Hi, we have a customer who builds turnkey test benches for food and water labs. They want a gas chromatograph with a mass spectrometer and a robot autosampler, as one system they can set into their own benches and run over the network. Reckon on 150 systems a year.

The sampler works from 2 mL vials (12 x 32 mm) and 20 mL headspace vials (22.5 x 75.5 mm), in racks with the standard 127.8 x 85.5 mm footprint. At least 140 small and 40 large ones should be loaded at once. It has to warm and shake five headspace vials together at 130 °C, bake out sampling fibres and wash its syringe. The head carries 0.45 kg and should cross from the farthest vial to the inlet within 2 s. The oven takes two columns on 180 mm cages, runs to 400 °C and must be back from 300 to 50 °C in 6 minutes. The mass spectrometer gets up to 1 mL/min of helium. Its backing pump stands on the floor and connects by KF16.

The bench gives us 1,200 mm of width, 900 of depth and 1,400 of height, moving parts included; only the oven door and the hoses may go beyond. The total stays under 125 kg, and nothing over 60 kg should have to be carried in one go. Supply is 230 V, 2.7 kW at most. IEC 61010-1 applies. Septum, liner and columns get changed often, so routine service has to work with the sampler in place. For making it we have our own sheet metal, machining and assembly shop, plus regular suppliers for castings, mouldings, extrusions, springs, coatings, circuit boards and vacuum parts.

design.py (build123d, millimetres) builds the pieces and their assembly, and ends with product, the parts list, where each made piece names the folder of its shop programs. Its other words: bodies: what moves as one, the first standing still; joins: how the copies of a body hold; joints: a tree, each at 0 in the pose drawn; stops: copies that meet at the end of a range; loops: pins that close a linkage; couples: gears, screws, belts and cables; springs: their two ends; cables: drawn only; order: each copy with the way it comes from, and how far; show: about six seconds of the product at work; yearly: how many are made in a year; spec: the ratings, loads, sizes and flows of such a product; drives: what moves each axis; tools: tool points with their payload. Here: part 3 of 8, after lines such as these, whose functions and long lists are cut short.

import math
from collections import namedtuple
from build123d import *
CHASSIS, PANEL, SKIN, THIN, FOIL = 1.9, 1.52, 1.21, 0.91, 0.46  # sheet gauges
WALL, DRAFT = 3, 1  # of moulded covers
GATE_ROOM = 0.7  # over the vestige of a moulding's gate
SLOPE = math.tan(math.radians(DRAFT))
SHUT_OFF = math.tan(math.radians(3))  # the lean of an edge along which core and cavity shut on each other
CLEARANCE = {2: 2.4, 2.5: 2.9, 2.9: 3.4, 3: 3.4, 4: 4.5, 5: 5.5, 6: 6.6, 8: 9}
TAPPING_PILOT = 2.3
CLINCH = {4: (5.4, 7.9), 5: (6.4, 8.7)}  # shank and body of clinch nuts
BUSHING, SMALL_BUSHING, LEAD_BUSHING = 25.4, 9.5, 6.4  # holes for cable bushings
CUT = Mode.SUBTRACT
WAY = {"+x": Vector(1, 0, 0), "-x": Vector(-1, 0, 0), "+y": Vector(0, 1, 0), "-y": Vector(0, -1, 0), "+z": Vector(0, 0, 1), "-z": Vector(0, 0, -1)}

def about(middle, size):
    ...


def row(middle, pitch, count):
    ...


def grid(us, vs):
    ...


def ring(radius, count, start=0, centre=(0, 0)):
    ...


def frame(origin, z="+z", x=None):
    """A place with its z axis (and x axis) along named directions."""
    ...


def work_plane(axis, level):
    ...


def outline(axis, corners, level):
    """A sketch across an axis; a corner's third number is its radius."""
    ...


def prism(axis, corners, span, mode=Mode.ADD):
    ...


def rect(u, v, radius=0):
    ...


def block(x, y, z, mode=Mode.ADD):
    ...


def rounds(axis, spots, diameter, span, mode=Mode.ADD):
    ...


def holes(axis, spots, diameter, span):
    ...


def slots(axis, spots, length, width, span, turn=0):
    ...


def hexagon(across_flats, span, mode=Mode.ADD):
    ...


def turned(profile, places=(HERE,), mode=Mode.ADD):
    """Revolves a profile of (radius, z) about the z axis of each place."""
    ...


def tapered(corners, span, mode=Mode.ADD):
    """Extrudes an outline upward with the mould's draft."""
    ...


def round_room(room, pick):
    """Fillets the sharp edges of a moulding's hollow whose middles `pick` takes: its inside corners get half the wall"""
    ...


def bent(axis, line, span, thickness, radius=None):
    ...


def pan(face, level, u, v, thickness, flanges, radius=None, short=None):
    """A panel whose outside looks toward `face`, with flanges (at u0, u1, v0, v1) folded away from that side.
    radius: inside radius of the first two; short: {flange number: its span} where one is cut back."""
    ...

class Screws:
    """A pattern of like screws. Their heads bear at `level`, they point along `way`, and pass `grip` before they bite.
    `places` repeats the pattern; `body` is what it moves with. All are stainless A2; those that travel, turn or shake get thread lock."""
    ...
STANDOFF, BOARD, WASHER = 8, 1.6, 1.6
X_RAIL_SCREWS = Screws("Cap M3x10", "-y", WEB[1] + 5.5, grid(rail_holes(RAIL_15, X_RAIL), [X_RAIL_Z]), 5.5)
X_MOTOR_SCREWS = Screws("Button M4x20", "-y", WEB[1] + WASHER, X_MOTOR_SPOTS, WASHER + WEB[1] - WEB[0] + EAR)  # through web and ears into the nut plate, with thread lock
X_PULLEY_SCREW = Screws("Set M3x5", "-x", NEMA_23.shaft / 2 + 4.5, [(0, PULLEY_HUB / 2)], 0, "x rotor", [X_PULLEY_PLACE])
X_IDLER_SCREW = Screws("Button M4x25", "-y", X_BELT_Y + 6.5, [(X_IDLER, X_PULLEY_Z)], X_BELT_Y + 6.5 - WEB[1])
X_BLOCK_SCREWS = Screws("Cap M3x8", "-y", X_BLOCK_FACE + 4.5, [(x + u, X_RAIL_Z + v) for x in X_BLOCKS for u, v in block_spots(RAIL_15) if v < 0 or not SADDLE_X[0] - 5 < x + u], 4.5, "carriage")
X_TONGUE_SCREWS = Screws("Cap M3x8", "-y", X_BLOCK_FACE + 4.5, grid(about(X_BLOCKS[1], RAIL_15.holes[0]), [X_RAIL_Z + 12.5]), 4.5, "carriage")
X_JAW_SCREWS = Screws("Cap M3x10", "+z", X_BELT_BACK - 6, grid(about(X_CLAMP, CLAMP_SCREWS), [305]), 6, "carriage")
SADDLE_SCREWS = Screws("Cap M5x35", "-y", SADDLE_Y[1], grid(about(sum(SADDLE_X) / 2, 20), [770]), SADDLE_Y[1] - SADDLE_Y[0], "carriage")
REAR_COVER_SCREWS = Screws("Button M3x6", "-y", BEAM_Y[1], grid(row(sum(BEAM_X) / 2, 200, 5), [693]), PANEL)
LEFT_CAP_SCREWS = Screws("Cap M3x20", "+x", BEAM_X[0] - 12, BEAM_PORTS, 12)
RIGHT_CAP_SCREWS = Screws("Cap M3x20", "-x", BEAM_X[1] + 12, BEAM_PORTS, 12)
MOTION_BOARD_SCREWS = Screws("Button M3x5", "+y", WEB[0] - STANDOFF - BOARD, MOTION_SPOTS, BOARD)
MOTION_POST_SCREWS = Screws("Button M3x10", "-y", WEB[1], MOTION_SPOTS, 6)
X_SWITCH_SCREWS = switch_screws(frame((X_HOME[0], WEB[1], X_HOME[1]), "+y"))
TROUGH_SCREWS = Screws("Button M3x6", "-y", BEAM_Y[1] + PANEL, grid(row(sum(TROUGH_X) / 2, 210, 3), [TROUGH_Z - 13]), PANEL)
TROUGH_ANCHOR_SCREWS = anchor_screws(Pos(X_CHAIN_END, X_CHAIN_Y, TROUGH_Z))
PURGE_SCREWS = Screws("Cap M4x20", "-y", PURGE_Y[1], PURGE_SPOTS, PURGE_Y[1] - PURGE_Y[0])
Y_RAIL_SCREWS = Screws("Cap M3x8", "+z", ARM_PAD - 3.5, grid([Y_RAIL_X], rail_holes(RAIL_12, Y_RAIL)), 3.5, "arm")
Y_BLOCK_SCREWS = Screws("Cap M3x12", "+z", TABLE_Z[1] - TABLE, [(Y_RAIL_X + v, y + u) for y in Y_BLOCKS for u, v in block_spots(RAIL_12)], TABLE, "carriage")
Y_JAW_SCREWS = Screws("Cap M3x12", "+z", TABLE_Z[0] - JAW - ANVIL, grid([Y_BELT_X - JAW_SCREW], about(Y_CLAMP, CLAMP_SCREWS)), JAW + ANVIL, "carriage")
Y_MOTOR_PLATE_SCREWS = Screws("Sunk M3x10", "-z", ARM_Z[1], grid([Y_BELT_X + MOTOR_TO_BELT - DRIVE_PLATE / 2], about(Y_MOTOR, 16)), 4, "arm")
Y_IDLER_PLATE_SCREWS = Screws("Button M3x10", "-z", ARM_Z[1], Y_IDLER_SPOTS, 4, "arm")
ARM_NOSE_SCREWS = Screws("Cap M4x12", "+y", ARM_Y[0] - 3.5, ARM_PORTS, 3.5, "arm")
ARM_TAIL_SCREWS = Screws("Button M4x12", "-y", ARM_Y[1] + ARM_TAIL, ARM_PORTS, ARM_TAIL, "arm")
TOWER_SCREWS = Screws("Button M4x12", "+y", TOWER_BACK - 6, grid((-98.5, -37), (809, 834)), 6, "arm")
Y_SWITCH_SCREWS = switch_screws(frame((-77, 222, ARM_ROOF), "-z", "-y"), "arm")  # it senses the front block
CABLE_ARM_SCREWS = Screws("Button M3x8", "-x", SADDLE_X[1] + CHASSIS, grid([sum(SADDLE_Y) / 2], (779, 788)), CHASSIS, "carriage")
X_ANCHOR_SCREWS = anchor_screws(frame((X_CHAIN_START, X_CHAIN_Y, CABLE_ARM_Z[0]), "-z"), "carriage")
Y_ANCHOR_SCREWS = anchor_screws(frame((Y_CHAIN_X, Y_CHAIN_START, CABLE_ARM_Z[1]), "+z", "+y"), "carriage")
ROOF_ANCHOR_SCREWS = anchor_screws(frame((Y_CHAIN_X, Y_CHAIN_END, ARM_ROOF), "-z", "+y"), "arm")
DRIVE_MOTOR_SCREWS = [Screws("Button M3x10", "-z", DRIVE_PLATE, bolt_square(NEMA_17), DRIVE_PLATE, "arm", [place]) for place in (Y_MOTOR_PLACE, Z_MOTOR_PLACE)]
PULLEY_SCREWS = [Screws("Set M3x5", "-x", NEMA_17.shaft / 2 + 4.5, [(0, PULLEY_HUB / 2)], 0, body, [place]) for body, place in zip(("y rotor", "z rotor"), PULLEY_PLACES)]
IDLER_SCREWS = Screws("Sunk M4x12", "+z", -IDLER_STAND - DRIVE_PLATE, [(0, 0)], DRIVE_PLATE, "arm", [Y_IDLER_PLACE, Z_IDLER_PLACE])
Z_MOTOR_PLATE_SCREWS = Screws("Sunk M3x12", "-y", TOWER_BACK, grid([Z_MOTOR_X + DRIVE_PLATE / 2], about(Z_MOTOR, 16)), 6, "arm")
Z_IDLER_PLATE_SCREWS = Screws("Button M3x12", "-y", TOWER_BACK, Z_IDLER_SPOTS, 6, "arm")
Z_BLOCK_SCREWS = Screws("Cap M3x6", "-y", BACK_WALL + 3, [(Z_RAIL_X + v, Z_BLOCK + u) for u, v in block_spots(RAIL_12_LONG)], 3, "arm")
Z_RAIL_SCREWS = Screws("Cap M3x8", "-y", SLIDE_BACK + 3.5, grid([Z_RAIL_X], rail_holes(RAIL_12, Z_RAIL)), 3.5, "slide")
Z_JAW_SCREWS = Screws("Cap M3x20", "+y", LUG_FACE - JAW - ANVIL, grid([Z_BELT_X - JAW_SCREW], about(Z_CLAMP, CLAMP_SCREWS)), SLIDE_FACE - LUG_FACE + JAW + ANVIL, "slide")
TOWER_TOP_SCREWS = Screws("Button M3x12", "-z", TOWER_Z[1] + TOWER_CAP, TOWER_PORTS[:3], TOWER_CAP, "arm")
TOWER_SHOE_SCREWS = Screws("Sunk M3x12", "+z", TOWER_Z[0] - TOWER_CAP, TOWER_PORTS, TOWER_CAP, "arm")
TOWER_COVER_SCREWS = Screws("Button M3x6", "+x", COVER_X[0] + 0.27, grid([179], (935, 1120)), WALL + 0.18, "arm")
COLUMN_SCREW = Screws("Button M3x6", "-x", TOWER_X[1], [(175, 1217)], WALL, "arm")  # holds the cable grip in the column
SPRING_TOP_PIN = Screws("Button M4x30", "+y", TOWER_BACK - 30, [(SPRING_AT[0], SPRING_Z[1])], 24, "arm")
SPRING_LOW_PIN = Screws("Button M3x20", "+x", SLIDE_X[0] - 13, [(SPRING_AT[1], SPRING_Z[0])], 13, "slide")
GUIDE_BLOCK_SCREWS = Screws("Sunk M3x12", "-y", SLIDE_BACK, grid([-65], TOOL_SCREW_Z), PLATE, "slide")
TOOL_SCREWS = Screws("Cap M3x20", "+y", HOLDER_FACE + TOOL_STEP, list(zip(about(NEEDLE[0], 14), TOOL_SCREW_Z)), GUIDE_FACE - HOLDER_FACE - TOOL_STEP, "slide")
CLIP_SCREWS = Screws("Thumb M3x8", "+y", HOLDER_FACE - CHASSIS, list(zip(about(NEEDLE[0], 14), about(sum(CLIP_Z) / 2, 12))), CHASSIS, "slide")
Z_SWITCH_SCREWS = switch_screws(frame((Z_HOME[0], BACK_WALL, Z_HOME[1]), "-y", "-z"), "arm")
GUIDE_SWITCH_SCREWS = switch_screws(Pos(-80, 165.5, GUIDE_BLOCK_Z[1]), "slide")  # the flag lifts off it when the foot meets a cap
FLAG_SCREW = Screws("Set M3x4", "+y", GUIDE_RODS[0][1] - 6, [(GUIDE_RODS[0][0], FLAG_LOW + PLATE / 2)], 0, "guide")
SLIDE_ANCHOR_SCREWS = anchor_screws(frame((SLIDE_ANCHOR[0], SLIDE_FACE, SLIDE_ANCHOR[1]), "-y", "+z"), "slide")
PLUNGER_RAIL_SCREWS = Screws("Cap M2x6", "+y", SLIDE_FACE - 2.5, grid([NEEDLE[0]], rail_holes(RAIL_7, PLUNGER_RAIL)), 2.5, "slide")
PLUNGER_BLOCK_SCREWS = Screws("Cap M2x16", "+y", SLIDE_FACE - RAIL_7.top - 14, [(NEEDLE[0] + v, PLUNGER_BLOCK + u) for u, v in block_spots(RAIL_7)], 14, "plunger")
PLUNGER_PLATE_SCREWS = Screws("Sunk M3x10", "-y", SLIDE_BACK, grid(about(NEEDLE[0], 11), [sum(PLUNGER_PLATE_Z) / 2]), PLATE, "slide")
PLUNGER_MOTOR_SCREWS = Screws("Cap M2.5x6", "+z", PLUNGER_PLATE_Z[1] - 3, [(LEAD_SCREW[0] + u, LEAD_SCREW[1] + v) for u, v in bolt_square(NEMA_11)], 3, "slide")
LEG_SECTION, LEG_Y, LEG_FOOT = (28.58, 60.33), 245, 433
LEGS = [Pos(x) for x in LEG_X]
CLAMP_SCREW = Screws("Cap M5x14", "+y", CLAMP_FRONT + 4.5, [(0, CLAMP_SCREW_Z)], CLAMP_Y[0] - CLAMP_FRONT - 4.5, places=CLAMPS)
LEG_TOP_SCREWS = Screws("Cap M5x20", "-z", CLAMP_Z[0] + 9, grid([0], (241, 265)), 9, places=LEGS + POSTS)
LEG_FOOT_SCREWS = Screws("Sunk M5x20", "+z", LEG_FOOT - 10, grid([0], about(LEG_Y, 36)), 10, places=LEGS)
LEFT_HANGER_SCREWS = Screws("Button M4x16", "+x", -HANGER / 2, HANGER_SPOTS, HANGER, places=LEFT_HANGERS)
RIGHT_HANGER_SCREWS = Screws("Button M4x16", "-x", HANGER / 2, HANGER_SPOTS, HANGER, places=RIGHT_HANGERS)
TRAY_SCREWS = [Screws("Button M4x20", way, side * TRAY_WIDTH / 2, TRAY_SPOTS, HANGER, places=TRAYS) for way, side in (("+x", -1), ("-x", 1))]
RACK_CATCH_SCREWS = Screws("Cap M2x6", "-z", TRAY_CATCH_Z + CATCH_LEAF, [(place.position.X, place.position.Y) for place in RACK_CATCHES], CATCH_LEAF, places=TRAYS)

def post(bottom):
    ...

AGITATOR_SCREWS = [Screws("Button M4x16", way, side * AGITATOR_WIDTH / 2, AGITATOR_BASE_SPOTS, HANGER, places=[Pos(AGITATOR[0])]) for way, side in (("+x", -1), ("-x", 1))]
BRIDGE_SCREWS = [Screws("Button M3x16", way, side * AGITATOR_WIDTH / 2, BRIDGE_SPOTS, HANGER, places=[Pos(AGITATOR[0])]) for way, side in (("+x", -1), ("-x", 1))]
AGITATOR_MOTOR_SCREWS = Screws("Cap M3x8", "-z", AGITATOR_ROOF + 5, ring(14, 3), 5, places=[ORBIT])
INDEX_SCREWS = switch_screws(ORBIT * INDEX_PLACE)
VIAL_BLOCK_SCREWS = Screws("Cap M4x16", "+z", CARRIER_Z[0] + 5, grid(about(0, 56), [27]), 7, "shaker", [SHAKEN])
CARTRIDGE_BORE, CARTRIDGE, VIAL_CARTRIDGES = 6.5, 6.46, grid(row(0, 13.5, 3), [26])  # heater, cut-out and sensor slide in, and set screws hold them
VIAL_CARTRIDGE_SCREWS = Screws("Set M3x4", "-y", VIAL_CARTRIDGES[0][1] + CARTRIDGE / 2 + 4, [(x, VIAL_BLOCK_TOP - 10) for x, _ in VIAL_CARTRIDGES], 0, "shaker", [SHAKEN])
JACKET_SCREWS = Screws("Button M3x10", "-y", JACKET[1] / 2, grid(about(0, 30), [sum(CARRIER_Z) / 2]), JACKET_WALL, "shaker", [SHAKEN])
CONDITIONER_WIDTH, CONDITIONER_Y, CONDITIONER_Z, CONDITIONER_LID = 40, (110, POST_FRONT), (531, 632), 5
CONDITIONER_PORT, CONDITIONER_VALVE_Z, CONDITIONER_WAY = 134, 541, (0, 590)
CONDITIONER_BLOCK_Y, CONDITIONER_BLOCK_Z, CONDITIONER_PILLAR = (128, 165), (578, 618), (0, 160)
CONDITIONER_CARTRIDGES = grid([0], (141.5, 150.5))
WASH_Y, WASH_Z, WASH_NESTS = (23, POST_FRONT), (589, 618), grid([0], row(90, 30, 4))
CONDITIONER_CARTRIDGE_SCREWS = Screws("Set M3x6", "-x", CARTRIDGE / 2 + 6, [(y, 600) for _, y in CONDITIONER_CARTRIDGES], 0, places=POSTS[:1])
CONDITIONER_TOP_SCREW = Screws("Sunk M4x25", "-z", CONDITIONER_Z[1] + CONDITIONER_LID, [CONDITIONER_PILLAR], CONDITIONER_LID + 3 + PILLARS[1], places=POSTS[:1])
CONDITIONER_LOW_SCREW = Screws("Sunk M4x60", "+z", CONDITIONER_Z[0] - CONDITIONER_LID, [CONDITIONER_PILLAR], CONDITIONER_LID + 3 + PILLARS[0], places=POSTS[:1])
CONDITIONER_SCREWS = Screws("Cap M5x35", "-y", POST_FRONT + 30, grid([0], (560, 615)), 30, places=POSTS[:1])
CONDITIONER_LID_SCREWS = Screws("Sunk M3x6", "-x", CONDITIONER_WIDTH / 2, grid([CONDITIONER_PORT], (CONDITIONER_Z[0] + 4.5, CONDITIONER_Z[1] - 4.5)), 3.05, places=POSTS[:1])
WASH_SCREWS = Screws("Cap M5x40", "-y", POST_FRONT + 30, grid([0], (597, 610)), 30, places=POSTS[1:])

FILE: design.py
def conditioner_lid(outer, seat, inner):
    prism("z", rect(about(0, CONDITIONER_WIDTH), CONDITIONER_Y, 2), sorted((outer, seat)))
    prism("z", rect(about(0, CONDITIONER_WIDTH - 6.5), (CONDITIONER_Y[0] + 3.25, CONDITIONER_Y[1] - 6.25), 3.2), sorted((seat, inner)))
    prism("z", rect((10, CONDITIONER_WIDTH / 2 - 3.05), about(CONDITIONER_PORT, 12), 1), sorted((seat, seat + 2.5 * (inner - seat))))  # lug for the side screw
    CONDITIONER_LID_SCREWS.tap()


def make_conditioner_top():
    top = CONDITIONER_Z[1]
    with BuildPart() as lid:
        conditioner_lid(top + CONDITIONER_LID, top, top - 3)
        holes("z", [(0, CONDITIONER_PORT)], 6.2, (top - 3, top + CONDITIONER_LID))
        CONDITIONER_TOP_SCREW.clear()
    return lid.part


def make_conditioner_bottom():
    low = CONDITIONER_Z[0]
    with BuildPart() as lid:
        conditioner_lid(low - CONDITIONER_LID, low, low + 3)
        CONDITIONER_LOW_SCREW.clear()
    return lid.part


def make_conditioner_block():
    """It hangs between two ceramic pillars. Their screws pass some 8 W, which the aluminium lids spread into the case."""
    with BuildPart() as heated:
        prism("z", rect(about(0, 19), CONDITIONER_BLOCK_Y, 2), CONDITIONER_BLOCK_Z)
        holes("z", [(0, CONDITIONER_PORT)], 4.5, CONDITIONER_BLOCK_Z)  # the fibre's bore, purged from below
        holes("z", CONDITIONER_CARTRIDGES, CARTRIDGE_BORE, CONDITIONER_BLOCK_Z)
        holes("x", [(head.position.Y, head.position.Z) for head in CONDITIONER_CARTRIDGE_SCREWS.heads], 3, (0, 10))
        CONDITIONER_TOP_SCREW.tap()
        CONDITIONER_LOW_SCREW.tap()
    return heated.part


def make_fibre_hood():
    """It lies over the conditioner's block, with a slot for pillar, port and leads."""
    (front, rear), (low, top) = CONDITIONER_BLOCK_Y, CONDITIONER_BLOCK_Z
    with BuildPart() as hood:
        prism("z", rect(about(0, 33), (front - 9, rear + 9), 4), (low - 12, top + 6))
        prism("z", rect(about(0, 19.6), (front - 0.3, rear + 0.3), 2), (low - 12, top), CUT)
        prism("z", rect((-13, 5), (front + 1, rear + 14), 4), (top, top + 6), CUT)
    return hood.part


def make_conditioner_port():
    with BuildPart() as port:
        turned([(1, -12), (2.4, -12), (3, -11.4), (3, -2), (2.3, -2), (2.3, 0), (11, 0), (11, 4), (10.5, 4.5), (3, 4.5), (1, 2.5)])
    return port.part


def make_wash_post():
    with BuildPart() as part:
        post(WASH_Z[0])
        WASH_SCREWS.clear(31)
    return part.part


def make_wash_arm():
    with BuildPart() as arm:
        prism("z", rect(about(0, 29), WASH_Y, 2), WASH_Z)
        holes("z", WASH_NESTS, 23, (WASH_Z[0] + 5, WASH_Z[1]))
        slots("x", [(92, WASH_Z[0] + 12)], 116, 10, (9, 15))  # window on the solvent levels
        WASH_SCREWS.tap()
    return arm.part


# ================================================================ CHROMATOGRAPH: chassis and covers
GC_WIDTH, GC_DEPTH, GC_HEIGHT = 580, 520, 490
PLINTH, PLINTH_CORNER, GROUND_GAP, SKIRT_SEAM = 30, 12, 2, about(428, 0.6)
BAY_X, FRAME_Y = 443, 55  # partition and oven front
LEDGE, FOOT_RAIL = 423, 17.46
DECK_TOP = LEDGE - PANEL - FOOT_RAIL
DECK_UNDER = DECK_TOP - CHASSIS
LIP, SCREW_LINE = 22, 14  # flanges, and their screws from the outer face
REAR_COVER_Y, CONSOLE_Y, INLET_COVER_X, CABLE_WAY_TOP = 432, 66, 139, 456
TOP_COVER_X, HATCHES, HATCH_DEPTH = (INLET_COVER_X, BAY_X - 0.8), [((190, 125), 84), ((319, 113), 84), ((356, 182), 60)], 60  # the middle one lifts off, the others outline spare seats
GC_FEET = grid((45, 535), (30, 485))
OVEN_X, OVEN_Z, OVEN_BACK, FIBRE, BACK_FIBRE = (80, 360), (75, 355), 288, 41, 61  # the back wall holds the cooling air's riser
OVEN, FRAME_WINDOW = (sum(OVEN_X) / 2, sum(OVEN_Z) / 2), 316
SHELL_X, SHELL_BACK = (OVEN_X[0] - FIBRE - CHASSIS, OVEN_X[1] + FIBRE + CHASSIS), OVEN_BACK + BACK_FIBRE + CHASSIS
INLET, DETECTOR, SPARE_SEAT, TRANSFER = (100, 120), HATCHES[1][0], (195, 125), (130, 312)  # the detector stands between agitator and trays, and is reached from above
INLET_WINDOW = (58, INLET_COVER_X), (78, 176)  # the inlet's module lifts out through it, beside the sampler's foot
DOOR_PIVOT, DOOR_SWING, STAY_PIVOT = (18, 12), 110, (150, 40)

FOOT_RAIL_X, FOOT_RAIL_Y = (6, 37.75), (24, 300)
VENT_COLUMNS, VENT_LENGTH = row(306, 85.5, 5), 63
DUCT_X, DUCT_WIDTH, DUCT_Y, DUCT_TOP = about(OVEN[0], 208), 86, (SHELL_BACK + 0.3, GC_DEPTH - PANEL - 0.3), 152  # exhausts, from the oven's shell to the rear panel
INTAKE_SLOTS = grid([OVEN[0]], row(427, 11, 13))  # in the floor between them: the cooling air comes in through the plinth, away from the exhaust
CONTROL_BOARD, CONTROL_HOLES = (180, 120), grid(row(0, 84, 3), about(0, 108))
CONTROL_PLUGS = {"zone 1": (-69, 52), "zone 2": (-52, 52), "gas 1": (-34, 52), "gas 2": (-15, 52), "zone 3": (-72, 22), "gas 3": (-50, 20), "gas 4": (30, -8), "oven": (16, 52), "detector": (36, 52),
                 "stepper": (62, 52), "screen": (-66, -52), "keys": (-44, -52), "link": (-20, -52), "fan": (16, -52), "relay": (36, -52), "network": (-68, -34), "supply": (64, -51)}
GC_BOARD_AT, GC_SUPPLY_AT, RELAY_AT = (178, 135), (385, 135), (400, 300)
SUPPLY, SUPPLY_HOLES = (225, 124, 41), grid(about(0, 150), about(0, 50))
MAINS_BODY, NETWORK_BODY, GC_NETWORK_AT = (33, 64, 38), 20, (520, 85)
GC_FAN_AT, GC_MAINS_AT, GC_GAS_AT, FAN = (506, 330), (520, 150), [(x, 450) for x in (480, 510, 540, 160, 130)], 120  # gas: carrier, hydrogen, air, split vent, purge vent
GC_SOCKETS = [(x, 230) for x in (535, 505, 475)]  # sampler's supply and signals, link to the MS
SAMPLER_FUSE, FUSE_BODY = (GC_SOCKETS[0][0], 202), 30
GAS_BLOCK_X, GAS_BLOCK_Y = row(230, 90, 4), 470  # carrier, split flow, hydrogen, air
GAS_BLOCKS = [Pos(x, GAS_BLOCK_Y, DECK_TOP) for x in GAS_BLOCK_X]
TRAP = (230, 386)
PARTITION_WAYS = [(400, 230), (330, 440), (470, 440), (96, 280)]
BAY_WALL = BAY_X + CHASSIS
DRAWER_X, DRAWER_FRONT, DRAWER_FACE, DRAWER_Z = (BAY_WALL + 5, BAY_WALL + 5 + CHASSIS), 78, GC_DEPTH + CHASSIS, (56, 205)
DRAWER_GUIDES, DRAWER_SPOTS = grid([DRAWER_FRONT + 5.5], about(GC_BOARD_AT[1], 60)), grid((465, 548), (44, 258))
WELLS, MODULE_POCKET, MODULE_DEPTH = [Pos(*spot, DECK_TOP + PANEL) for spot in (INLET, DETECTOR)], ((-26, 36), (-14.5, 31)), 33

GC_FOOT_SCREWS = Screws("Button M4x12", "+z", PLINTH - CHASSIS - 10, GC_FEET, 10)
LEFT_FLOOR_SCREWS = Screws("Button M4x6", "-z", PLINTH + CHASSIS, grid([SCREW_LINE], (110, 280, 460)), CHASSIS)
PARTITION_FLOOR_SCREWS = Screws("Button M4x6", "-z", PLINTH + CHASSIS, grid([BAY_WALL - SCREW_LINE], (110, 280, 460)), CHASSIS)
REAR_FLOOR_SCREWS = Screws("Button M3x6", "+z", PLINTH - CHASSIS, grid((40, 220, 400, 500), [GC_DEPTH - SCREW_LINE]), CHASSIS)
RIGHT_FLOOR_SCREWS = Screws("Button M3x6", "+z", PLINTH - CHASSIS, grid([GC_WIDTH - SCREW_LINE - 2], (120, 280, 440)), CHASSIS)
FRAME_LEFT_SCREWS = Screws("Button M4x6", "+x", 0, grid([FRAME_Y + SCREW_LINE], (70, 215, 360)), CHASSIS)
FRAME_RIGHT_SCREWS = Screws("Button M4x6", "-x", BAY_WALL, grid([CONSOLE_Y + 5], (70, 215, 360)), CHASSIS)
SHELL_SCREWS = Screws("Button M4x6", "+y", FRAME_Y, grid((SHELL_X[0] - 11, SHELL_X[1] + 11), (110, 320)), CHASSIS)
REAR_LEFT_SCREWS = Screws("Button M3x6", "+x", 0, grid([GC_DEPTH - SCREW_LINE], (80, 350)), CHASSIS)
RIGHT_REAR_SCREWS = Screws("Button M3x6", "-y", GC_DEPTH + PANEL, grid([GC_WIDTH - 9.5], (80, 230, 380)), PANEL)
RIGHT_TOP_SCREWS = Screws("Button M3x6", "+x", BAY_X, grid((110, 390), [GC_HEIGHT - SCREW_LINE]), CHASSIS)
DECK_LEFT_SCREWS = Screws("Button M4x6", "-z", DECK_TOP, grid([SCREW_LINE], (340, 480)), CHASSIS)
DECK_RIGHT_SCREWS = Screws("Button M4x6", "+x", BAY_X - CHASSIS, grid((90, 260, 420), [DECK_UNDER + SCREW_LINE]), CHASSIS)
FOOT_RAIL_SCREWS = Screws("Cap M4x12", "-z", DECK_TOP + 7, grid([SCREW_LINE], (100, 190, 280)), 7 + CHASSIS)
LEFT_FOOT_SCREWS = Screws("Sunk M5x20", "-z", LEG_FOOT, [(14, 32), (28, 150), (28, 255)], LEG_FOOT - LEDGE + PANEL)
STRIP_SCREWS = Screws("Button M4x6", "-z", DECK_TOP + PANEL, grid((170, 290, 410), [40]), PANEL)
INLET_HATCH_SCREWS = Screws("Button M3x5", "-z", LEDGE + PANEL, grid([INLET[0]], (INLET_WINDOW[1][0] - 6, INLET_WINDOW[1][1] + 6)), PANEL)
COVER_KNOB = (51, 50)
COVER_POSTS, COVER_POST = grid((160, 415), [405]), 50  # the top cover's wells end on these, above all that it slides over
TOP_COVER_SCREWS = Screws("Cap M4x8", "-z", DECK_TOP + COVER_POST + WALL, COVER_POSTS, WALL)
REAR_COVER_TOP_SCREWS = Screws("Button M3x6", "-z", GC_HEIGHT, grid((60, 290, 520), [GC_DEPTH - SCREW_LINE]), PANEL)
SIDE_BAR_X, SIDE_BAR_Y, SIDE_BAR_Z = (GC_WIDTH, GC_WIDTH + 12.7), (66, 385), (LEDGE - 41.28, LEDGE)
SIDE_BAR_SCREWS = Screws("Cap M5x12", "-x", GC_WIDTH + 6.5, grid((82, 190, 365), [408]), 6.5)
SIDE_BAR_HOLE = (138, 416)
LEG_SHELF_SCREWS = Screws("Cap M5x16", "-z", LEG_FOOT - 5.2, grid([sum(SIDE_BAR_X) / 2 + 0.5], about(LEG_Y, 48)), 4.8)
DUCT_SCREWS = Screws("Button M4x6", "-z", PLINTH + SKIN, grid(about(0, DUCT_WIDTH + 22), [450]), SKIN, places=[Pos(x) for x in DUCT_X])
GC_BOARD_PLACE = frame((DRAWER_X[1] + STANDOFF, *GC_BOARD_AT), "+x")
GC_SUPPLY_PLACE = frame((DRAWER_X[1], *GC_SUPPLY_AT), "+x")
GC_FAN_PLACE = frame((GC_FAN_AT[0], GC_DEPTH - PANEL, GC_FAN_AT[1]), "-y")
GC_MAINS_PLACE = frame((GC_MAINS_AT[0], DRAWER_FACE, GC_MAINS_AT[1]), "+y")
GC_SOCKET_PLACES = [frame((x, DRAWER_FACE, z), "+y") for x, z in GC_SOCKETS]
GC_NETWORK_PLACE = frame((GC_NETWORK_AT[0], DRAWER_FACE, GC_NETWORK_AT[1]), "+y")
RELAY_SCREWS = Screws("Button M4x8", "-x", BAY_WALL + 4, grid([RELAY_AT[0]], about(RELAY_AT[1], 47.6)), 4)
GC_STUDS = [frame((470, 480, PLINTH)), frame((DRAWER_X[1], 500, 64), "+x"), frame((BAY_WALL, 450, 240), "+x"), frame((310, SHELL_BACK, 300), "+y"),
            frame((GC_WIDTH - PANEL, 440, 60), "-x")]  # welded earth studs, masked when the sheet is coated: floor, drawer, partition, oven shell, side panel
OVEN_BAY_STUDS = [frame((CHASSIS, 420, 300), "+x"), frame((60, 420, DECK_UNDER), "-z")]  # left panel, deck
FRAME_EARTH_SCREW = Screws("Button M4x6", "+y", FRAME_Y - 0.8, [(26, 385)], 0.8 + CHASSIS)
DRAWER_SCREWS = Screws("Button M4x6", "-y", DRAWER_FACE, DRAWER_SPOTS, CHASSIS)
DRAWER_GUIDE_SCREWS = Screws("Button M4x8", "+x", BAY_X, DRAWER_GUIDES, CHASSIS)
GAS_BLOCK_SCREWS = Screws("Cap M4x30", "-z", 26, [(-16, -15), (16, 15)], 26, places=GAS_BLOCKS)
TRAP_SCREWS = Screws("Button M4x6", "-z", DECK_TOP + 2, grid(about(TRAP[0], 30), [TRAP[1] - 22]), 2)
MODULE_SCREWS = Screws("Button M4x6", "-z", 0, [(20, -20.5), (-20, 37)], PANEL, places=WELLS)  # a driver reaches the detector's between agitator and tray
PIVOT_SCREWS = [Screws("Button M4x8", "+z", PLINTH - CHASSIS, [DOOR_PIVOT], CHASSIS), Screws("Button M4x8", "-z", DECK_TOP, [DOOR_PIVOT], CHASSIS)]
STAY_SCREW = Screws("Button M4x8", "+z", PLINTH - CHASSIS, [STAY_PIVOT], CHASSIS)
CATCH_X, CATCH_Z, SWITCH_Z = 426, 215, 270
CATCH_SCREWS = Screws("Button M3x6", "+y", FRAME_Y - 2, grid([CATCH_X], about(CATCH_Z, 44)), 2)
SWITCH_SCREWS = Screws("Button M3x6", "+y", FRAME_Y - 2, grid([CATCH_X], about(SWITCH_Z, 30)), 2)
CONSOLE_SIDE, CONSOLE_EAR = WALL + 0.5, (16, 19)  # the wall on the partition is thicker; the ears stand out behind the rim, where a straight driver reaches them
CONSOLE_FLOOR_SCREW = Screws("Button M3x6", "-z", PLINTH + WALL - 0.1, [(540, CONSOLE_Y + 8)], WALL - 0.1)
CONSOLE_SIDE_SCREWS = Screws("Button M3x6", "-x", BAY_WALL + CONSOLE_SIDE - 0.1, grid([CONSOLE_Y + 13.5], (45, 260, 440)), CONSOLE_SIDE - 0.1)


def floor(x, y):
    """A pan whose flanges lie inside the skirt; the rear one closes the plinth."""
    across, along = (x[0] + SKIN, x[1] - SKIN), (y[0] + SKIN, y[1])
    front, side = (x[0] + 16, x[1] - 16), (y[0] + 16, y[1] - 5)
    pan("+z", PLINTH, across, along, CHASSIS, (16, 16, 16, PLINTH - GROUND_GAP), short={0: side, 1: side, 2: front})


def skirt(x, y):
    bent("z", [(x[0], y[1]), (x[0], y[0]), (x[1], y[0]), (x[1], y[1])], (GROUND_GAP, PLINTH), SKIN, PLINTH_CORNER - SKIN)
    prism("x", [(95, 0), (118, 14, 10), (358, 14, 10), (381, 0)], x, CUT)  # hand grips


def make_gc_floor():
    with BuildPart() as part:
        floor((0, GC_WIDTH), (0, GC_DEPTH))
        for screws in (GC_FOOT_SCREWS, LEFT_FLOOR_SCREWS, PARTITION_FLOOR_SCREWS, CONSOLE_FLOOR_SCREW):
            screws.tap(CHASSIS)
        for place in DUCT_SCREWS.places:
            DUCT_SCREWS.tap(CHASSIS, place)
        for screws in (RIGHT_FLOOR_SCREWS, REAR_FLOOR_SCREWS, PIVOT_SCREWS[0], STAY_SCREW):
            screws.clear()
        slots("z", INTAKE_SLOTS, 78, 8, (PLINTH - CHASSIS, PLINTH))
    return part.part


def make_gc_skirt():
    with BuildPart() as part:
        skirt((0, GC_WIDTH), (0, GC_DEPTH))
        block((SKIRT_SEAM[0], GC_WIDTH), (0, GC_DEPTH), (0, PLINTH), CUT)
    return part.part


def make_corner_skirt():
    """It meets the long skirt under the door's free edge."""
    with BuildPart() as part:
        skirt((0, GC_WIDTH), (0, GC_DEPTH))
        block((0, SKIRT_SEAM[1]), (0, GC_DEPTH), (0, PLINTH), CUT)
    return part.part


def make_rubber_foot():
    high = PLINTH - CHASSIS
    with BuildPart() as foot:
        turned([(5.5, 0), (13, 0), (16, high), (2.25, high), (2.25, high - 10), (5.5, high - 10)])
    return foot.part


def make_front_frame():
    """Its window keeps clear of the liner and of the door's seal, so that the oven's heat has no metal to leave by."""
    with BuildPart() as part:
        pan("-y", FRAME_Y, (CHASSIS, BAY_X), (PLINTH, DECK_UNDER), CHASSIS, (LIP, LIP, 0, 0))
        prism("y", rect(about(OVEN[0], FRAME_WINDOW), about(OVEN[1], FRAME_WINDOW), 12), (FRAME_Y, FRAME_Y + CHASSIS), CUT)
        for screws in (FRAME_LEFT_SCREWS, FRAME_RIGHT_SCREWS, CATCH_SCREWS, SWITCH_SCREWS):
            screws.tap(CHASSIS)
        SHELL_SCREWS.clear()
        FRAME_EARTH_SCREW.clear()
        holes("y", [(CATCH_X, SWITCH_Z)], 8.2, (FRAME_Y, FRAME_Y + CHASSIS))
    return part.part


def make_left_panel():
    clear_of_frames = (FRAME_Y + LIP + 1, GC_DEPTH - LIP - 1)
    with BuildPart() as panel:
        pan("-x", 0, (FRAME_Y, GC_DEPTH), (PLINTH, DECK_UNDER), CHASSIS, (0, 0, LIP, LIP), short={2: clear_of_frames, 3: clear_of_frames})
        for screws in (LEFT_FLOOR_SCREWS, FRAME_LEFT_SCREWS, REAR_LEFT_SCREWS):
            screws.clear()
        DECK_LEFT_SCREWS.tap(CHASSIS)
        FOOT_RAIL_SCREWS.tap(CHASSIS)
        holes("x", [TRANSFER], 30, (0, CHASSIS))
    return panel.part


def make_partition():
    with BuildPart() as wall:
        pan("+x", BAY_WALL, (FRAME_Y, GC_DEPTH - LIP - 1), (PLINTH, GC_HEIGHT - 4), CHASSIS, (0, 0, LIP, 0), short={2: (FRAME_Y + LIP + 1, GC_DEPTH - LIP - 1)})
        for screws in (PARTITION_FLOOR_SCREWS, FRAME_RIGHT_SCREWS, RIGHT_TOP_SCREWS, DRAWER_GUIDE_SCREWS):
            screws.clear()
        for screws in (DECK_RIGHT_SCREWS, RELAY_SCREWS, CONSOLE_SIDE_SCREWS):
            screws.tap(CHASSIS)
        holes("x", PARTITION_WAYS, BUSHING, (BAY_X, BAY_WALL))
    return wall.part


def port_cutouts(mains, network, span):
    block(about(mains[0], MAINS_BODY[0] + 0.4), span, about(mains[1], MAINS_BODY[1] + 0.4), CUT)
    block(about(network[0], NETWORK_BODY + 0.4), span, about(network[1], NETWORK_BODY + 0.4), CUT)


def make_drawer():
    """Board, supply and mains inlet come out to the rear on it, while the sampler stays on the side panel."""
    left, face = DRAWER_X[0], (GC_DEPTH, DRAWER_FACE)
    with BuildPart() as drawer:
        bent("z", [(left, DRAWER_FRONT), (left, DRAWER_FACE), (left + 10, DRAWER_FACE)], DRAWER_Z, -CHASSIS)
        prism("y", [(left + 2 * CHASSIS, 37), (560, 37, 3), (560, 265, 3), (left + 2 * CHASSIS, 265)], face)
        slots("x", [(DRAWER_FRONT, z) for _, z in DRAWER_GUIDES], 20, 8.3, DRAWER_X)
        BOARD_POST_SCREWS.clear(on=GC_BOARD_PLACE)
        SUPPLY_SCREWS.clear(on=GC_SUPPLY_PLACE)
        DRAWER_SCREWS.clear()
        MAINS_SCREWS.tap(CHASSIS, GC_MAINS_PLACE)
        NETWORK_SCREWS.tap(CHASSIS, GC_NETWORK_PLACE)
        port_cutouts(GC_MAINS_AT, GC_NETWORK_AT, face)
        holes("y", [*GC_SOCKETS, SAMPLER_FUSE], 12.2, face)
    return drawer.part


def fan_guard(axis, middle, span):
    with BuildSketch(work_plane(axis, span[0])) as guard:
        for v in row(0, 8, 13):
            with Locations((middle[0], middle[1] + v)):
                SlotOverall(2 * round(math.sqrt(56 ** 2 - v ** 2)), 5)
    extrude(guard.sketch, amount=span[1] - span[0], dir=WAY["+" + axis], mode=CUT)


def make_gc_rear_panel():
    span = (GC_DEPTH - PANEL, GC_DEPTH)
    with BuildPart() as panel:
        pan("+y", GC_DEPTH, (CHASSIS, GC_WIDTH - 3.5), (PLINTH, GC_HEIGHT - PANEL), PANEL, (LIP, 0, LIP, LIP), short={0: (PLINTH + 4, DECK_UNDER - 1), 2: (25, GC_WIDTH - 26), 3: (25, GC_WIDTH - 26)})
        FAN_SCREWS.clear(on=GC_FAN_PLACE)
        prism("y", rect((BAY_WALL + 2, 556), (52, 250), 2), span, CUT)  # for the drawer
        holes("y", DRAWER_SPOTS, CLINCH[4][0], span)
        holes("y", GC_GAS_AT, 12.2, span)
        for screws in (REAR_FLOOR_SCREWS, REAR_LEFT_SCREWS, RIGHT_REAR_SCREWS, REAR_COVER_TOP_SCREWS):
            screws.tap(PANEL)
        fan_guard("y", GC_FAN_AT, span)
        slots("y", grid(DUCT_X, row(95, 10, 11)), DUCT_WIDTH - 12, 7, span)  # hot exhaust
        slots("y", grid(row(OVEN[0], 100, 3), row(280, 10, 9)), 84, 6, span)  # air for the oven's motor
    return panel.part


def make_right_panel():
    front, skin = CONSOLE_Y + 0.5, (GC_WIDTH - PANEL, GC_WIDTH)
    with BuildPart() as panel:
        bent("y", [(GC_WIDTH - LIP - 2, PLINTH), (GC_WIDTH, PLINTH), (GC_WIDTH, GC_HEIGHT), (BAY_WALL, GC_HEIGHT), (BAY_WALL, GC_HEIGHT - LIP)], (front, REAR_COVER_Y - 0.5), PANEL)
        block(skin, (REAR_COVER_Y - 0.5, GC_DEPTH - PANEL), (PLINTH + 2 * PANEL, LEDGE - 0.5))
        bent("y", [(GC_WIDTH - LIP - 2, PLINTH), (GC_WIDTH, PLINTH), (GC_WIDTH, PLINTH + 5)], (REAR_COVER_Y - 0.5, GC_DEPTH - LIP - 1), PANEL)
        bent("z", [(GC_WIDTH, GC_DEPTH - 5), (GC_WIDTH, GC_DEPTH + PANEL), (GC_WIDTH - 16, GC_DEPTH + PANEL)], (PLINTH + 2 * PANEL, LEDGE - 0.5), PANEL)
        slots("x", grid(VENT_COLUMNS, row(328, 8.8, 6) + row(87, 8.8, 6)), VENT_LENGTH, 3, skin)
        RIGHT_FLOOR_SCREWS.tap(PANEL)
        RIGHT_TOP_SCREWS.tap(PANEL)
        RIGHT_REAR_SCREWS.clear()
        holes("x", [(head.position.Y, head.position.Z) for head in SIDE_BAR_SCREWS.heads], CLINCH[5][0], skin)
    return panel.part


def make_clinch_nut(size):
    shank, body = (d / 2 for d in CLINCH[size])
    with BuildPart() as nut:
        turned([(size / 2, -0.9), (shank, -0.9), (shank, 0), (body, 0), (body, 2), (size / 2, 2)])
    return nut.part


def module_pockets():
    """Inlet and detector hang in these, and lift out after two screws each."""
    for x, y in (INLET, DETECTOR):
        prism("z", rect([x + u for u in MODULE_POCKET[0]], [y + v for v in MODULE_POCKET[1]], 3), (DECK_TOP + PANEL - MODULE_DEPTH, DECK_TOP), CUT)


def make_deck():
    with BuildPart() as deck:
        pan("-z", DECK_UNDER, (0, BAY_X), (3, GC_DEPTH - PANEL - 0.5), CHASSIS, (0, LEDGE - DECK_UNDER, 0, 0), short={1: (70, GC_DEPTH - LIP - 1)})
        for screws in (DECK_LEFT_SCREWS, DECK_RIGHT_SCREWS, FOOT_RAIL_SCREWS, PIVOT_SCREWS[1]):
            screws.clear()
        for screws in (STRIP_SCREWS, TRAP_SCREWS):
            screws.tap(CHASSIS)
        holes("z", COVER_POSTS, TOP_COVER_SCREWS.d, (DECK_UNDER, DECK_TOP))
        for screws in (GAS_BLOCK_SCREWS, MODULE_SCREWS):
            for place in screws.places:
                screws.tap(CHASSIS, place)
        module_pockets()
    return deck.part


def make_foot_rail():
    with BuildPart() as rail:
        block(FOOT_RAIL_X, FOOT_RAIL_Y, (DECK_TOP, DECK_TOP + FOOT_RAIL))
        FOOT_RAIL_SCREWS.clear(11)
        LEFT_FOOT_SCREWS.tap(FOOT_RAIL)
    return rail.part


def make_inlet_cover():
    with BuildPart() as cover:
        pan("+z", LEDGE, (-PANEL, INLET_COVER_X), (0, REAR_COVER_Y - 0.5), PANEL, (LEDGE - DECK_UNDER, 0, LEDGE - DECK_UNDER, 0))
        prism("z", rect((INLET_WINDOW[0][0], INLET_COVER_X + 5), INLET_WINDOW[1], 4), (LEDGE - PANEL, LEDGE), CUT)
        INLET_HATCH_SCREWS.tap(PANEL)
        holes("z", [COVER_KNOB], 3, (LEDGE - PANEL, LEDGE))
        LEFT_FOOT_SCREWS.clear()
    return cover.part


def make_inlet_hatch():
    (left, right), (front, rear) = INLET_WINDOW
    with BuildPart() as hatch:
        prism("z", rect((left - 8, right - 0.5), (front - 12, rear + 12), 3), (LEDGE, LEDGE + PANEL))
        holes("z", [INLET], 46, (LEDGE, LEDGE + PANEL))
        INLET_HATCH_SCREWS.clear()
    return hatch.part


def make_left_foot():
    with BuildPart() as foot:
        prism("z", [(-11, -8, 3), (54, -8, 3), (54, 30, 3), (42, 36, 8), (42, 290, 5), (-28, 290, 5), (-28, 190, 30), (-11, 90, 30)], (LEDGE, LEG_FOOT))
        LEFT_FOOT_SCREWS.clear()
        LEG_FOOT_SCREWS.clear(on=LEGS[0])
    return foot.part


def make_side_bar():
    with BuildPart() as bar:
        block(SIDE_BAR_X, SIDE_BAR_Y, SIDE_BAR_Z)
        SIDE_BAR_SCREWS.clear(6.3)
        holes("x", [SIDE_BAR_HOLE], CLEARANCE[4], SIDE_BAR_X)
        LEG_SHELF_SCREWS.tap()
    return bar.part


def make_leg_shelf():
    with BuildPart() as shelf:
        prism("z", rect((GC_WIDTH + 0.5, 631), about(LEG_Y, 68), 4), (LEDGE, LEG_FOOT))
        block((SIDE_BAR_X[1], SIDE_BAR_X[1] + 8), about(LEG_Y, 68), (LEDGE - 10, LEDGE))  # heel against the bar
        LEG_SHELF_SCREWS.clear(5.2)
        LEG_FOOT_SCREWS.clear(on=LEGS[1])
    return shelf.part


def make_black_strip():
    with BuildPart() as strip:
        bent("x", [(50, DECK_TOP), (0, DECK_TOP), (0, LEDGE)], (INLET_COVER_X + 0.5, BAY_X - 0.5), -PANEL)
        block(about(313, 6), (0, PANEL), (LEDGE - 2.5, LEDGE), CUT)  # a blade in this notch eases the top cover forward
        STRIP_SCREWS.clear()
    return strip.part


def top_cover_rear(z):
    """The rear edge leans for the mould's shut-off, and runs in under the rear cover"""
    return REAR_COVER_Y - 1.7 + (GC_HEIGHT - z) * SHUT_OFF


def cable_way():
    """In the top cover's right wall."""
    way = PARTITION_WAYS[1][0]
    return [(way - 17, LEDGE), (top_cover_rear(LEDGE), LEDGE), (top_cover_rear(CABLE_WAY_TOP), CABLE_WAY_TOP), (way - 15, CABLE_WAY_TOP, 8)]


def top_cover_skin(inset=0):
    left, right, rear, top = TOP_COVER_X[0] + inset, TOP_COVER_X[1] - inset, top_cover_rear(LEDGE) + inset, GC_HEIGHT - inset
    lean, shoulder = (top - LEDGE) * SLOPE, 0 if inset else 4
    with BuildPart() as skin:
        prism("x", [(inset, LEDGE), (rear, LEDGE), (top_cover_rear(top) + inset, top), (inset + lean, top, 38 - inset)], (left, right))
        prism("y", [(left, LEDGE), (right, LEDGE), (right - lean, top, shoulder), (left + lean, top, shoulder)], (0, rear), Mode.INTERSECT)
        if inset:
            round_room(skin, lambda p: p.Y < REAR_COVER_Y - 5 and p.Z > LEDGE + 1)
        else:
            with BuildSketch(work_plane("z", GC_HEIGHT)):
                for middle, wide in HATCHES[::2]:
                    with Locations(middle):
                        RectangleRounded(wide, HATCH_DEPTH, 8)
                        RectangleRounded(wide - 2.4, HATCH_DEPTH - 2.4, 6.8, mode=CUT)
            extrude(amount=-0.6, mode=CUT)
            prism("z", hatch_outline(0), (GC_HEIGHT - PANEL, GC_HEIGHT), CUT)
    return skin.part


def hatch_outline(inset):
    (x, y), wide = HATCHES[1]
    return rect(about(x, wide - 2 * inset), about(y, HATCH_DEPTH - 2 * inset), 8 - inset)


def make_detector_hatch():
    span = (GC_HEIGHT - PANEL, GC_HEIGHT)
    with BuildPart() as hatch:
        prism("z", hatch_outline(0.5), span)
        holes("z", [DETECTOR], 18, span)  # over the chimney
    return hatch.part


def top_cover_wells(wall=0):
    """The two wells that take its screws down to their posts."""
    floor, r = DECK_TOP + COVER_POST + WALL * (not wall), 4.5 + wall
    with BuildPart() as wells:
        turned([(0, floor), (r, floor), (r + (GC_HEIGHT - floor) * SLOPE, GC_HEIGHT), (0, GC_HEIGHT)], [Pos(*spot) for spot in COVER_POSTS])
    return wells.part


def make_top_cover():
    """It is open to the rear, and slides out forward from under the sampler's modules, over collector, trap and cables."""
    outside, inside, bosses, wells = top_cover_skin(), top_cover_skin(WALL), top_cover_wells(2.2), top_cover_wells()
    roof = GC_HEIGHT - WALL
    with BuildPart() as cover:
        add(outside)
        add(inside, mode=CUT)
        for y in (70, 230, 370):  # ribs
            prism("x", [(y - 0.9, roof), (y - 0.7, roof - 7), (y + 0.7, roof - 7), (y + 0.9, roof)], (TOP_COVER_X[0] + WALL, TOP_COVER_X[1] - WALL))
        add(bosses)
        add(wells, mode=CUT)
        TOP_COVER_SCREWS.clear()
        prism("x", cable_way(), (TOP_COVER_X[1] - 6, TOP_COVER_X[1]), CUT)
        prism("z", hatch_outline(3), (roof, GC_HEIGHT), CUT)
        holes("z", [SPARE_SEAT], 46, (roof, GC_HEIGHT))
        holes("z", [HATCHES[2][0]], 18, (roof, GC_HEIGHT))
    return cover.part


def make_cover_post():
    with BuildPart() as part:
        hexagon(7, (0, COVER_POST))
        rounds("z", [(0, 0)], 4, (-6, 0))
        holes("z", [(0, 0)], 4, (COVER_POST - 8, COVER_POST))
    return part.part

def make_rear_cover():
    with BuildPart() as cover:
        pan("+z", GC_HEIGHT, (0, GC_WIDTH), (REAR_COVER_Y, GC_DEPTH), PANEL, (GC_HEIGHT - DECK_TOP - 0.3, GC_HEIGHT - LEDGE, GC_HEIGHT - LEDGE, 0), short={2: (2 * PANEL, INLET_COVER_X)})
        block((INLET_COVER_X + 3, GC_WIDTH - 2 * PANEL - 3), (REAR_COVER_Y, REAR_COVER_Y + 4), (GC_HEIGHT - PANEL, GC_HEIGHT))
        holes("x", grid([448], (447, 464)), CLEARANCE[4], (GC_WIDTH - PANEL, GC_WIDTH))  # a tie through them can hold the purge hose
        REAR_COVER_TOP_SCREWS.clear()
    return cover.part


# ---------------------------------------------------------------- control console
CONSOLE_X, CONSOLE_CHIN, FASCIA_LOW, FASCIA_LEAN = (BAY_WALL, GC_WIDTH), 131, (-21, 176), 5
FASCIA_WALL, FASCIA_ROLL, CHIN_BLEND = 2.8, 36, 34
CONSOLE_MIDDLE = sum(CONSOLE_X) / 2
CONSOLE_GATE = 35  # from the middle of its top rim, under the fascia
FASCIA = Pos(CONSOLE_MIDDLE, *FASCIA_LOW) * Rot(90 - FASCIA_LEAN, 0, 0)  # its z looks out of the face, its y up along it
SCREEN, SCREEN_V, KEYS, KEY = (89, 159), 174, grid(row(0, 36, 3), [38]), (24, 15)
STOP_V, STOP_WINDOW, STOP_TAIL = 70, 26, 28  # emergency button, between keys and screen: its nut passes the console's window
FASCIA_SPOTS, SCREEN_SPOTS = grid(about(0, 104), (15, 269)), grid(about(0, 104), about(SCREEN_V, 130))
FASCIA_SCREWS = Screws("Tapping 2.9x9.5", "+z", -12.5, FASCIA_SPOTS, 2.5, places=[FASCIA])
SCREEN_SCREWS = Screws("Tapping 2.9x9.5", "+z", -13.5, SCREEN_SPOTS, 1.5, places=[FASCIA])


def face_y(z, depth=0):
    return FASCIA_LOW[0] + (z - FASCIA_LOW[1]) * math.tan(math.radians(FASCIA_LEAN)) + depth / math.cos(math.radians(FASCIA_LEAN))


def console_skin(inset=0):
    """It is drawn toward the front: a foot, a hollow blend up to the chin, then the seat of the fascia."""
    (left, right), step, seat = (CONSOLE_X[0] + inset, CONSOLE_X[1] - inset), FASCIA_LOW[1] - 0.8 - inset, WALL + inset
    low, top, chin, front = PLINTH + inset, GC_HEIGHT - seat, CONSOLE_CHIN + inset, -CHIN_BLEND
    lean = lambda y: (CONSOLE_Y - y) * SLOPE
    with BuildPart() as skin:
        prism("x", [(CONSOLE_Y, low), (inset, low + lean(inset)), (inset, chin, CHIN_BLEND + inset), (2 * front, chin + 2), (2 * front, GC_HEIGHT), (CONSOLE_Y, GC_HEIGHT)], CONSOLE_X)
        prism("z", [(left, CONSOLE_Y), (left + lean(front), front), (right - lean(front), front), (right, CONSOLE_Y)], (PLINTH, GC_HEIGHT), Mode.INTERSECT)
        fillet([edge for edge in skin.edges() if edge.length > 20 and -20 < edge.center().Y < 4 and edge.center().Z < chin and abs(edge.center().X - CONSOLE_MIDDLE) > 50], PLINTH_CORNER - inset)
        prism("x", [(CONSOLE_Y, PLINTH), (face_y(PLINTH, inset), PLINTH), (face_y(step, inset), step), (face_y(step + 0.1, seat), step + 0.1), (face_y(top - 1, seat), top - 1, FASCIA_ROLL - seat), (CONSOLE_Y, top)], CONSOLE_X, Mode.INTERSECT)
        if not inset:
            turned([(0, -10), (4, -10), (5.2, 0), (0, 0)], [FASCIA * Pos(*spot) for spot in FASCIA_SPOTS], CUT)  # wells for the fascia's bosses
    return skin.part


def make_console(drilled=True):
    outside, inside = console_skin(), console_skin(WALL)
    with BuildPart() as hollow:
        add(inside)
        prism("z", [(BAY_WALL, CONSOLE_Y), (BAY_WALL + CONSOLE_SIDE, CONSOLE_Y), (BAY_WALL + CONSOLE_SIDE + 100 * SLOPE, CONSOLE_Y - 100), (BAY_WALL, CONSOLE_Y - 100)], (PLINTH, GC_HEIGHT), CUT)
        round_room(hollow, lambda p: p.Y < CONSOLE_Y - 1)
        turned([(0, -12.5), (6.2, -12.5), (7.6, -1), (0, -1)], [FASCIA * Pos(*spot) for spot in FASCIA_SPOTS], CUT)
        for v, (wide, high) in ((SCREEN_V, (116, SCREEN[1] + 10)), (KEYS[0][1], (104, KEY[1] + 9)), (STOP_V, (STOP_WINDOW, STOP_WINDOW))):  # windows for screen, keys and emergency button
            corner = (FASCIA * Pos(0, v, -WALL)).position
            prism("y", rect(about(CONSOLE_MIDDLE, wide), about(corner.Z, high), 2), about(corner.Y, 40))
    with BuildPart() as console:
        add(outside)
        add(hollow.part, mode=CUT)
        FASCIA_SCREWS.clear(on=FASCIA)
        wide, long = CONSOLE_EAR
        for ear in [rect(about(CONSOLE_FLOOR_SCREW.heads[0].position.X, wide), (PLINTH, PLINTH + WALL)),
                    *(rect((BAY_WALL, BAY_WALL + CONSOLE_SIDE), about(head.position.Z, wide)) for head in CONSOLE_SIDE_SCREWS.heads)]:
            extrude(outline("y", ear, CONSOLE_Y), amount=long, dir=WAY["+y"], taper=DRAFT)
        if drilled:
            CONSOLE_FLOOR_SCREW.clear()
            CONSOLE_SIDE_SCREWS.clear()
    return console.part


FASCIA_HIGH = (GC_HEIGHT - FASCIA_LOW[1]) / math.cos(math.radians(FASCIA_LEAN))
FASCIA_DEEP = (CONSOLE_Y - face_y(GC_HEIGHT)) * math.cos(math.radians(FASCIA_LEAN))
FASCIA_END = FASCIA_HIGH + FASCIA_DEEP * math.tan(math.radians(FASCIA_LEAN))


def fascia_profile(depth):
    """The face and its roll over the top, which the face's lean gives its draft."""
    crest = FASCIA_HIGH - depth / math.tan(math.radians(45 + FASCIA_LEAN / 2))
    return [(-2, -FASCIA_DEEP), (crest + (FASCIA_DEEP - depth) * math.tan(math.radians(FASCIA_LEAN)), -FASCIA_DEEP), (crest, -depth, FASCIA_ROLL - depth), (-2, -depth)]


def fascia_skin():
    across = about(0, CONSOLE_X[1] - CONSOLE_X[0])
    with BuildPart() as skin:
        tapered(rect(across, (-FASCIA_DEEP * SLOPE, FASCIA_END + 5)), (-FASCIA_DEEP, 1))
        prism("x", fascia_profile(0), across, Mode.INTERSECT)
    return skin.part


def make_fascia():
    outside = fascia_skin()
    with BuildPart() as relief:  # over the console's gate
        tapered(rect(about(CONSOLE_GATE, 16), (FASCIA_HIGH - WALL, FASCIA_END)), (-FASCIA_DEEP, 5 - FASCIA_DEEP))
        prism("x", fascia_profile(WALL - GATE_ROOM), about(0, GC_WIDTH), Mode.INTERSECT)
    with BuildPart() as fascia:
        add(outside)
        prism("x", fascia_profile(FASCIA_WALL), about(0, GC_WIDTH), CUT)
        add(relief.part, mode=CUT)
        for spots, end in ((FASCIA_SPOTS, -10), (SCREEN_SPOTS, -12)):
            turned([(TAPPING_PILOT / 2, end), (3, end), (3.2, -FASCIA_WALL), (TAPPING_PILOT / 2, -FASCIA_WALL)], [Pos(*spot) for spot in spots])
        prism("z", rect(about(0, SCREEN[0] + 0.6), about(SCREEN_V, SCREEN[1] + 0.6), 0.5), (-FASCIA_WALL, 0), CUT)
        for u, v in KEYS:
            prism("z", rect(about(u, KEY[0] + 0.6), about(v, KEY[1] + 0.6), 2.3), (-FASCIA_WALL, 0), CUT)
        holes("z", [(0, STOP_V)], 16.2, (-FASCIA_WALL, 0))
    return fascia.part


def make_touchscreen():
    with BuildPart() as screen:
        block(about(0, SCREEN[0]), about(SCREEN_V, SCREEN[1]), (-12, -0.5))
        block(about(0, 112), about(SCREEN_V, 140), (-13.5, -12))
        SCREEN_SCREWS.clear()
    return screen.part


def make_key():
    with BuildPart() as key:
        prism("z", rect(about(0, KEY[0]), about(0, KEY[1]), 2), (-FASCIA_WALL, 0.8))
        block(about(0, KEY[0] + 5), about(0, KEY[1] + 5), (-1.5 - WALL, -FASCIA_WALL))
    return key.part


def make_emergency_button():
    """The fascia's face is z = 0; a nut holds it from behind."""
    with BuildPart() as button:
        turned([(0, -STOP_TAIL), (7.5, -STOP_TAIL), (7.5, -12), (8, -12), (8, 0), (11, 0), (11, 3), (8, 3), (8, 10), (14.5, 13), (14.5, 19), (12, 22), (0, 22)])
    return button.part


# ---------------------------------------------------------------- oven
LINER_FRONT, POST_LENGTH, BAFFLE = FRAME_Y + CHASSIS, 50, 268  # the gap round the baffle is 5.5, and stops a finger
BAFFLE_Y, BAFFLE_POSTS = OVEN_BACK - FOIL - POST_LENGTH, grid(about(OVEN[0], 200), [280])  # two steel posts earth it to the shell
EXHAUST, INTAKE, VENT_Z, VENT_COLLAR = 64, 104, (78, 132), 5  # widths of the ports
VENT_PORTS = [(DUCT_X[0], EXHAUST), (DUCT_X[1], EXHAUST), (OVEN[0], INTAKE)]
RISER, FAN_EYE, BLADES, BLADE_HIGH = 44, 96, (48, 81), 30  # intake and riser keep 4500 mm2 up to the wheel, which moves some 22 L/s through the open flaps
PROBE_LENGTH = 100
HEATER_RADIUS, HEATER_Y = 92, 266
HEATER_POSTS, HEATER_LEGS = ring(HEATER_RADIUS, 6, 0, OVEN), grid(about(OVEN[0], 36), [OVEN[1] + 90])
OVEN_PROBES = [(100, 330), (340, 330)]  # sensor and cut-out
FAN_Y, MOTOR_SEAT, MOTOR_EARS = 281, 392, grid(about(OVEN[0], 79.2), about(OVEN[1], 79.2))
FAN_PLACE = frame((OVEN[0], FAN_Y, OVEN[1]), "-y")
FLAP_AXIS, FLAP_SHAFT, FLAP_SHAFT_X = (361, 142), 7.938, (52, 421)
FLAP_FACE = FLAP_AXIS[0] - FLAP_SHAFT / 2 - THIN
FLAP_EARS, FLAP_CENTRES, FLAP_TEETH = (62, 403), 58.6, 60
FLAP_MOTOR_BEHIND = 21
FLAP_MOTOR = (FLAP_AXIS[0] + FLAP_MOTOR_BEHIND, FLAP_AXIS[1] + math.sqrt(FLAP_CENTRES ** 2 - FLAP_MOTOR_BEHIND ** 2))
FLAP_MOTOR_PLACE = frame((FLAP_EARS[1] - CHASSIS, *FLAP_MOTOR), "+x", "+z")
FLAP_PULLEY_PLACES = [frame((FLAP_EARS[1] + 2.5, *spot), "+x", "+y") for spot in (FLAP_MOTOR, FLAP_AXIS)]
COLUMN_HOOK_Z, COLUMN_BORE, COLUMN_Y_AT = 296, 160, (170, 205)
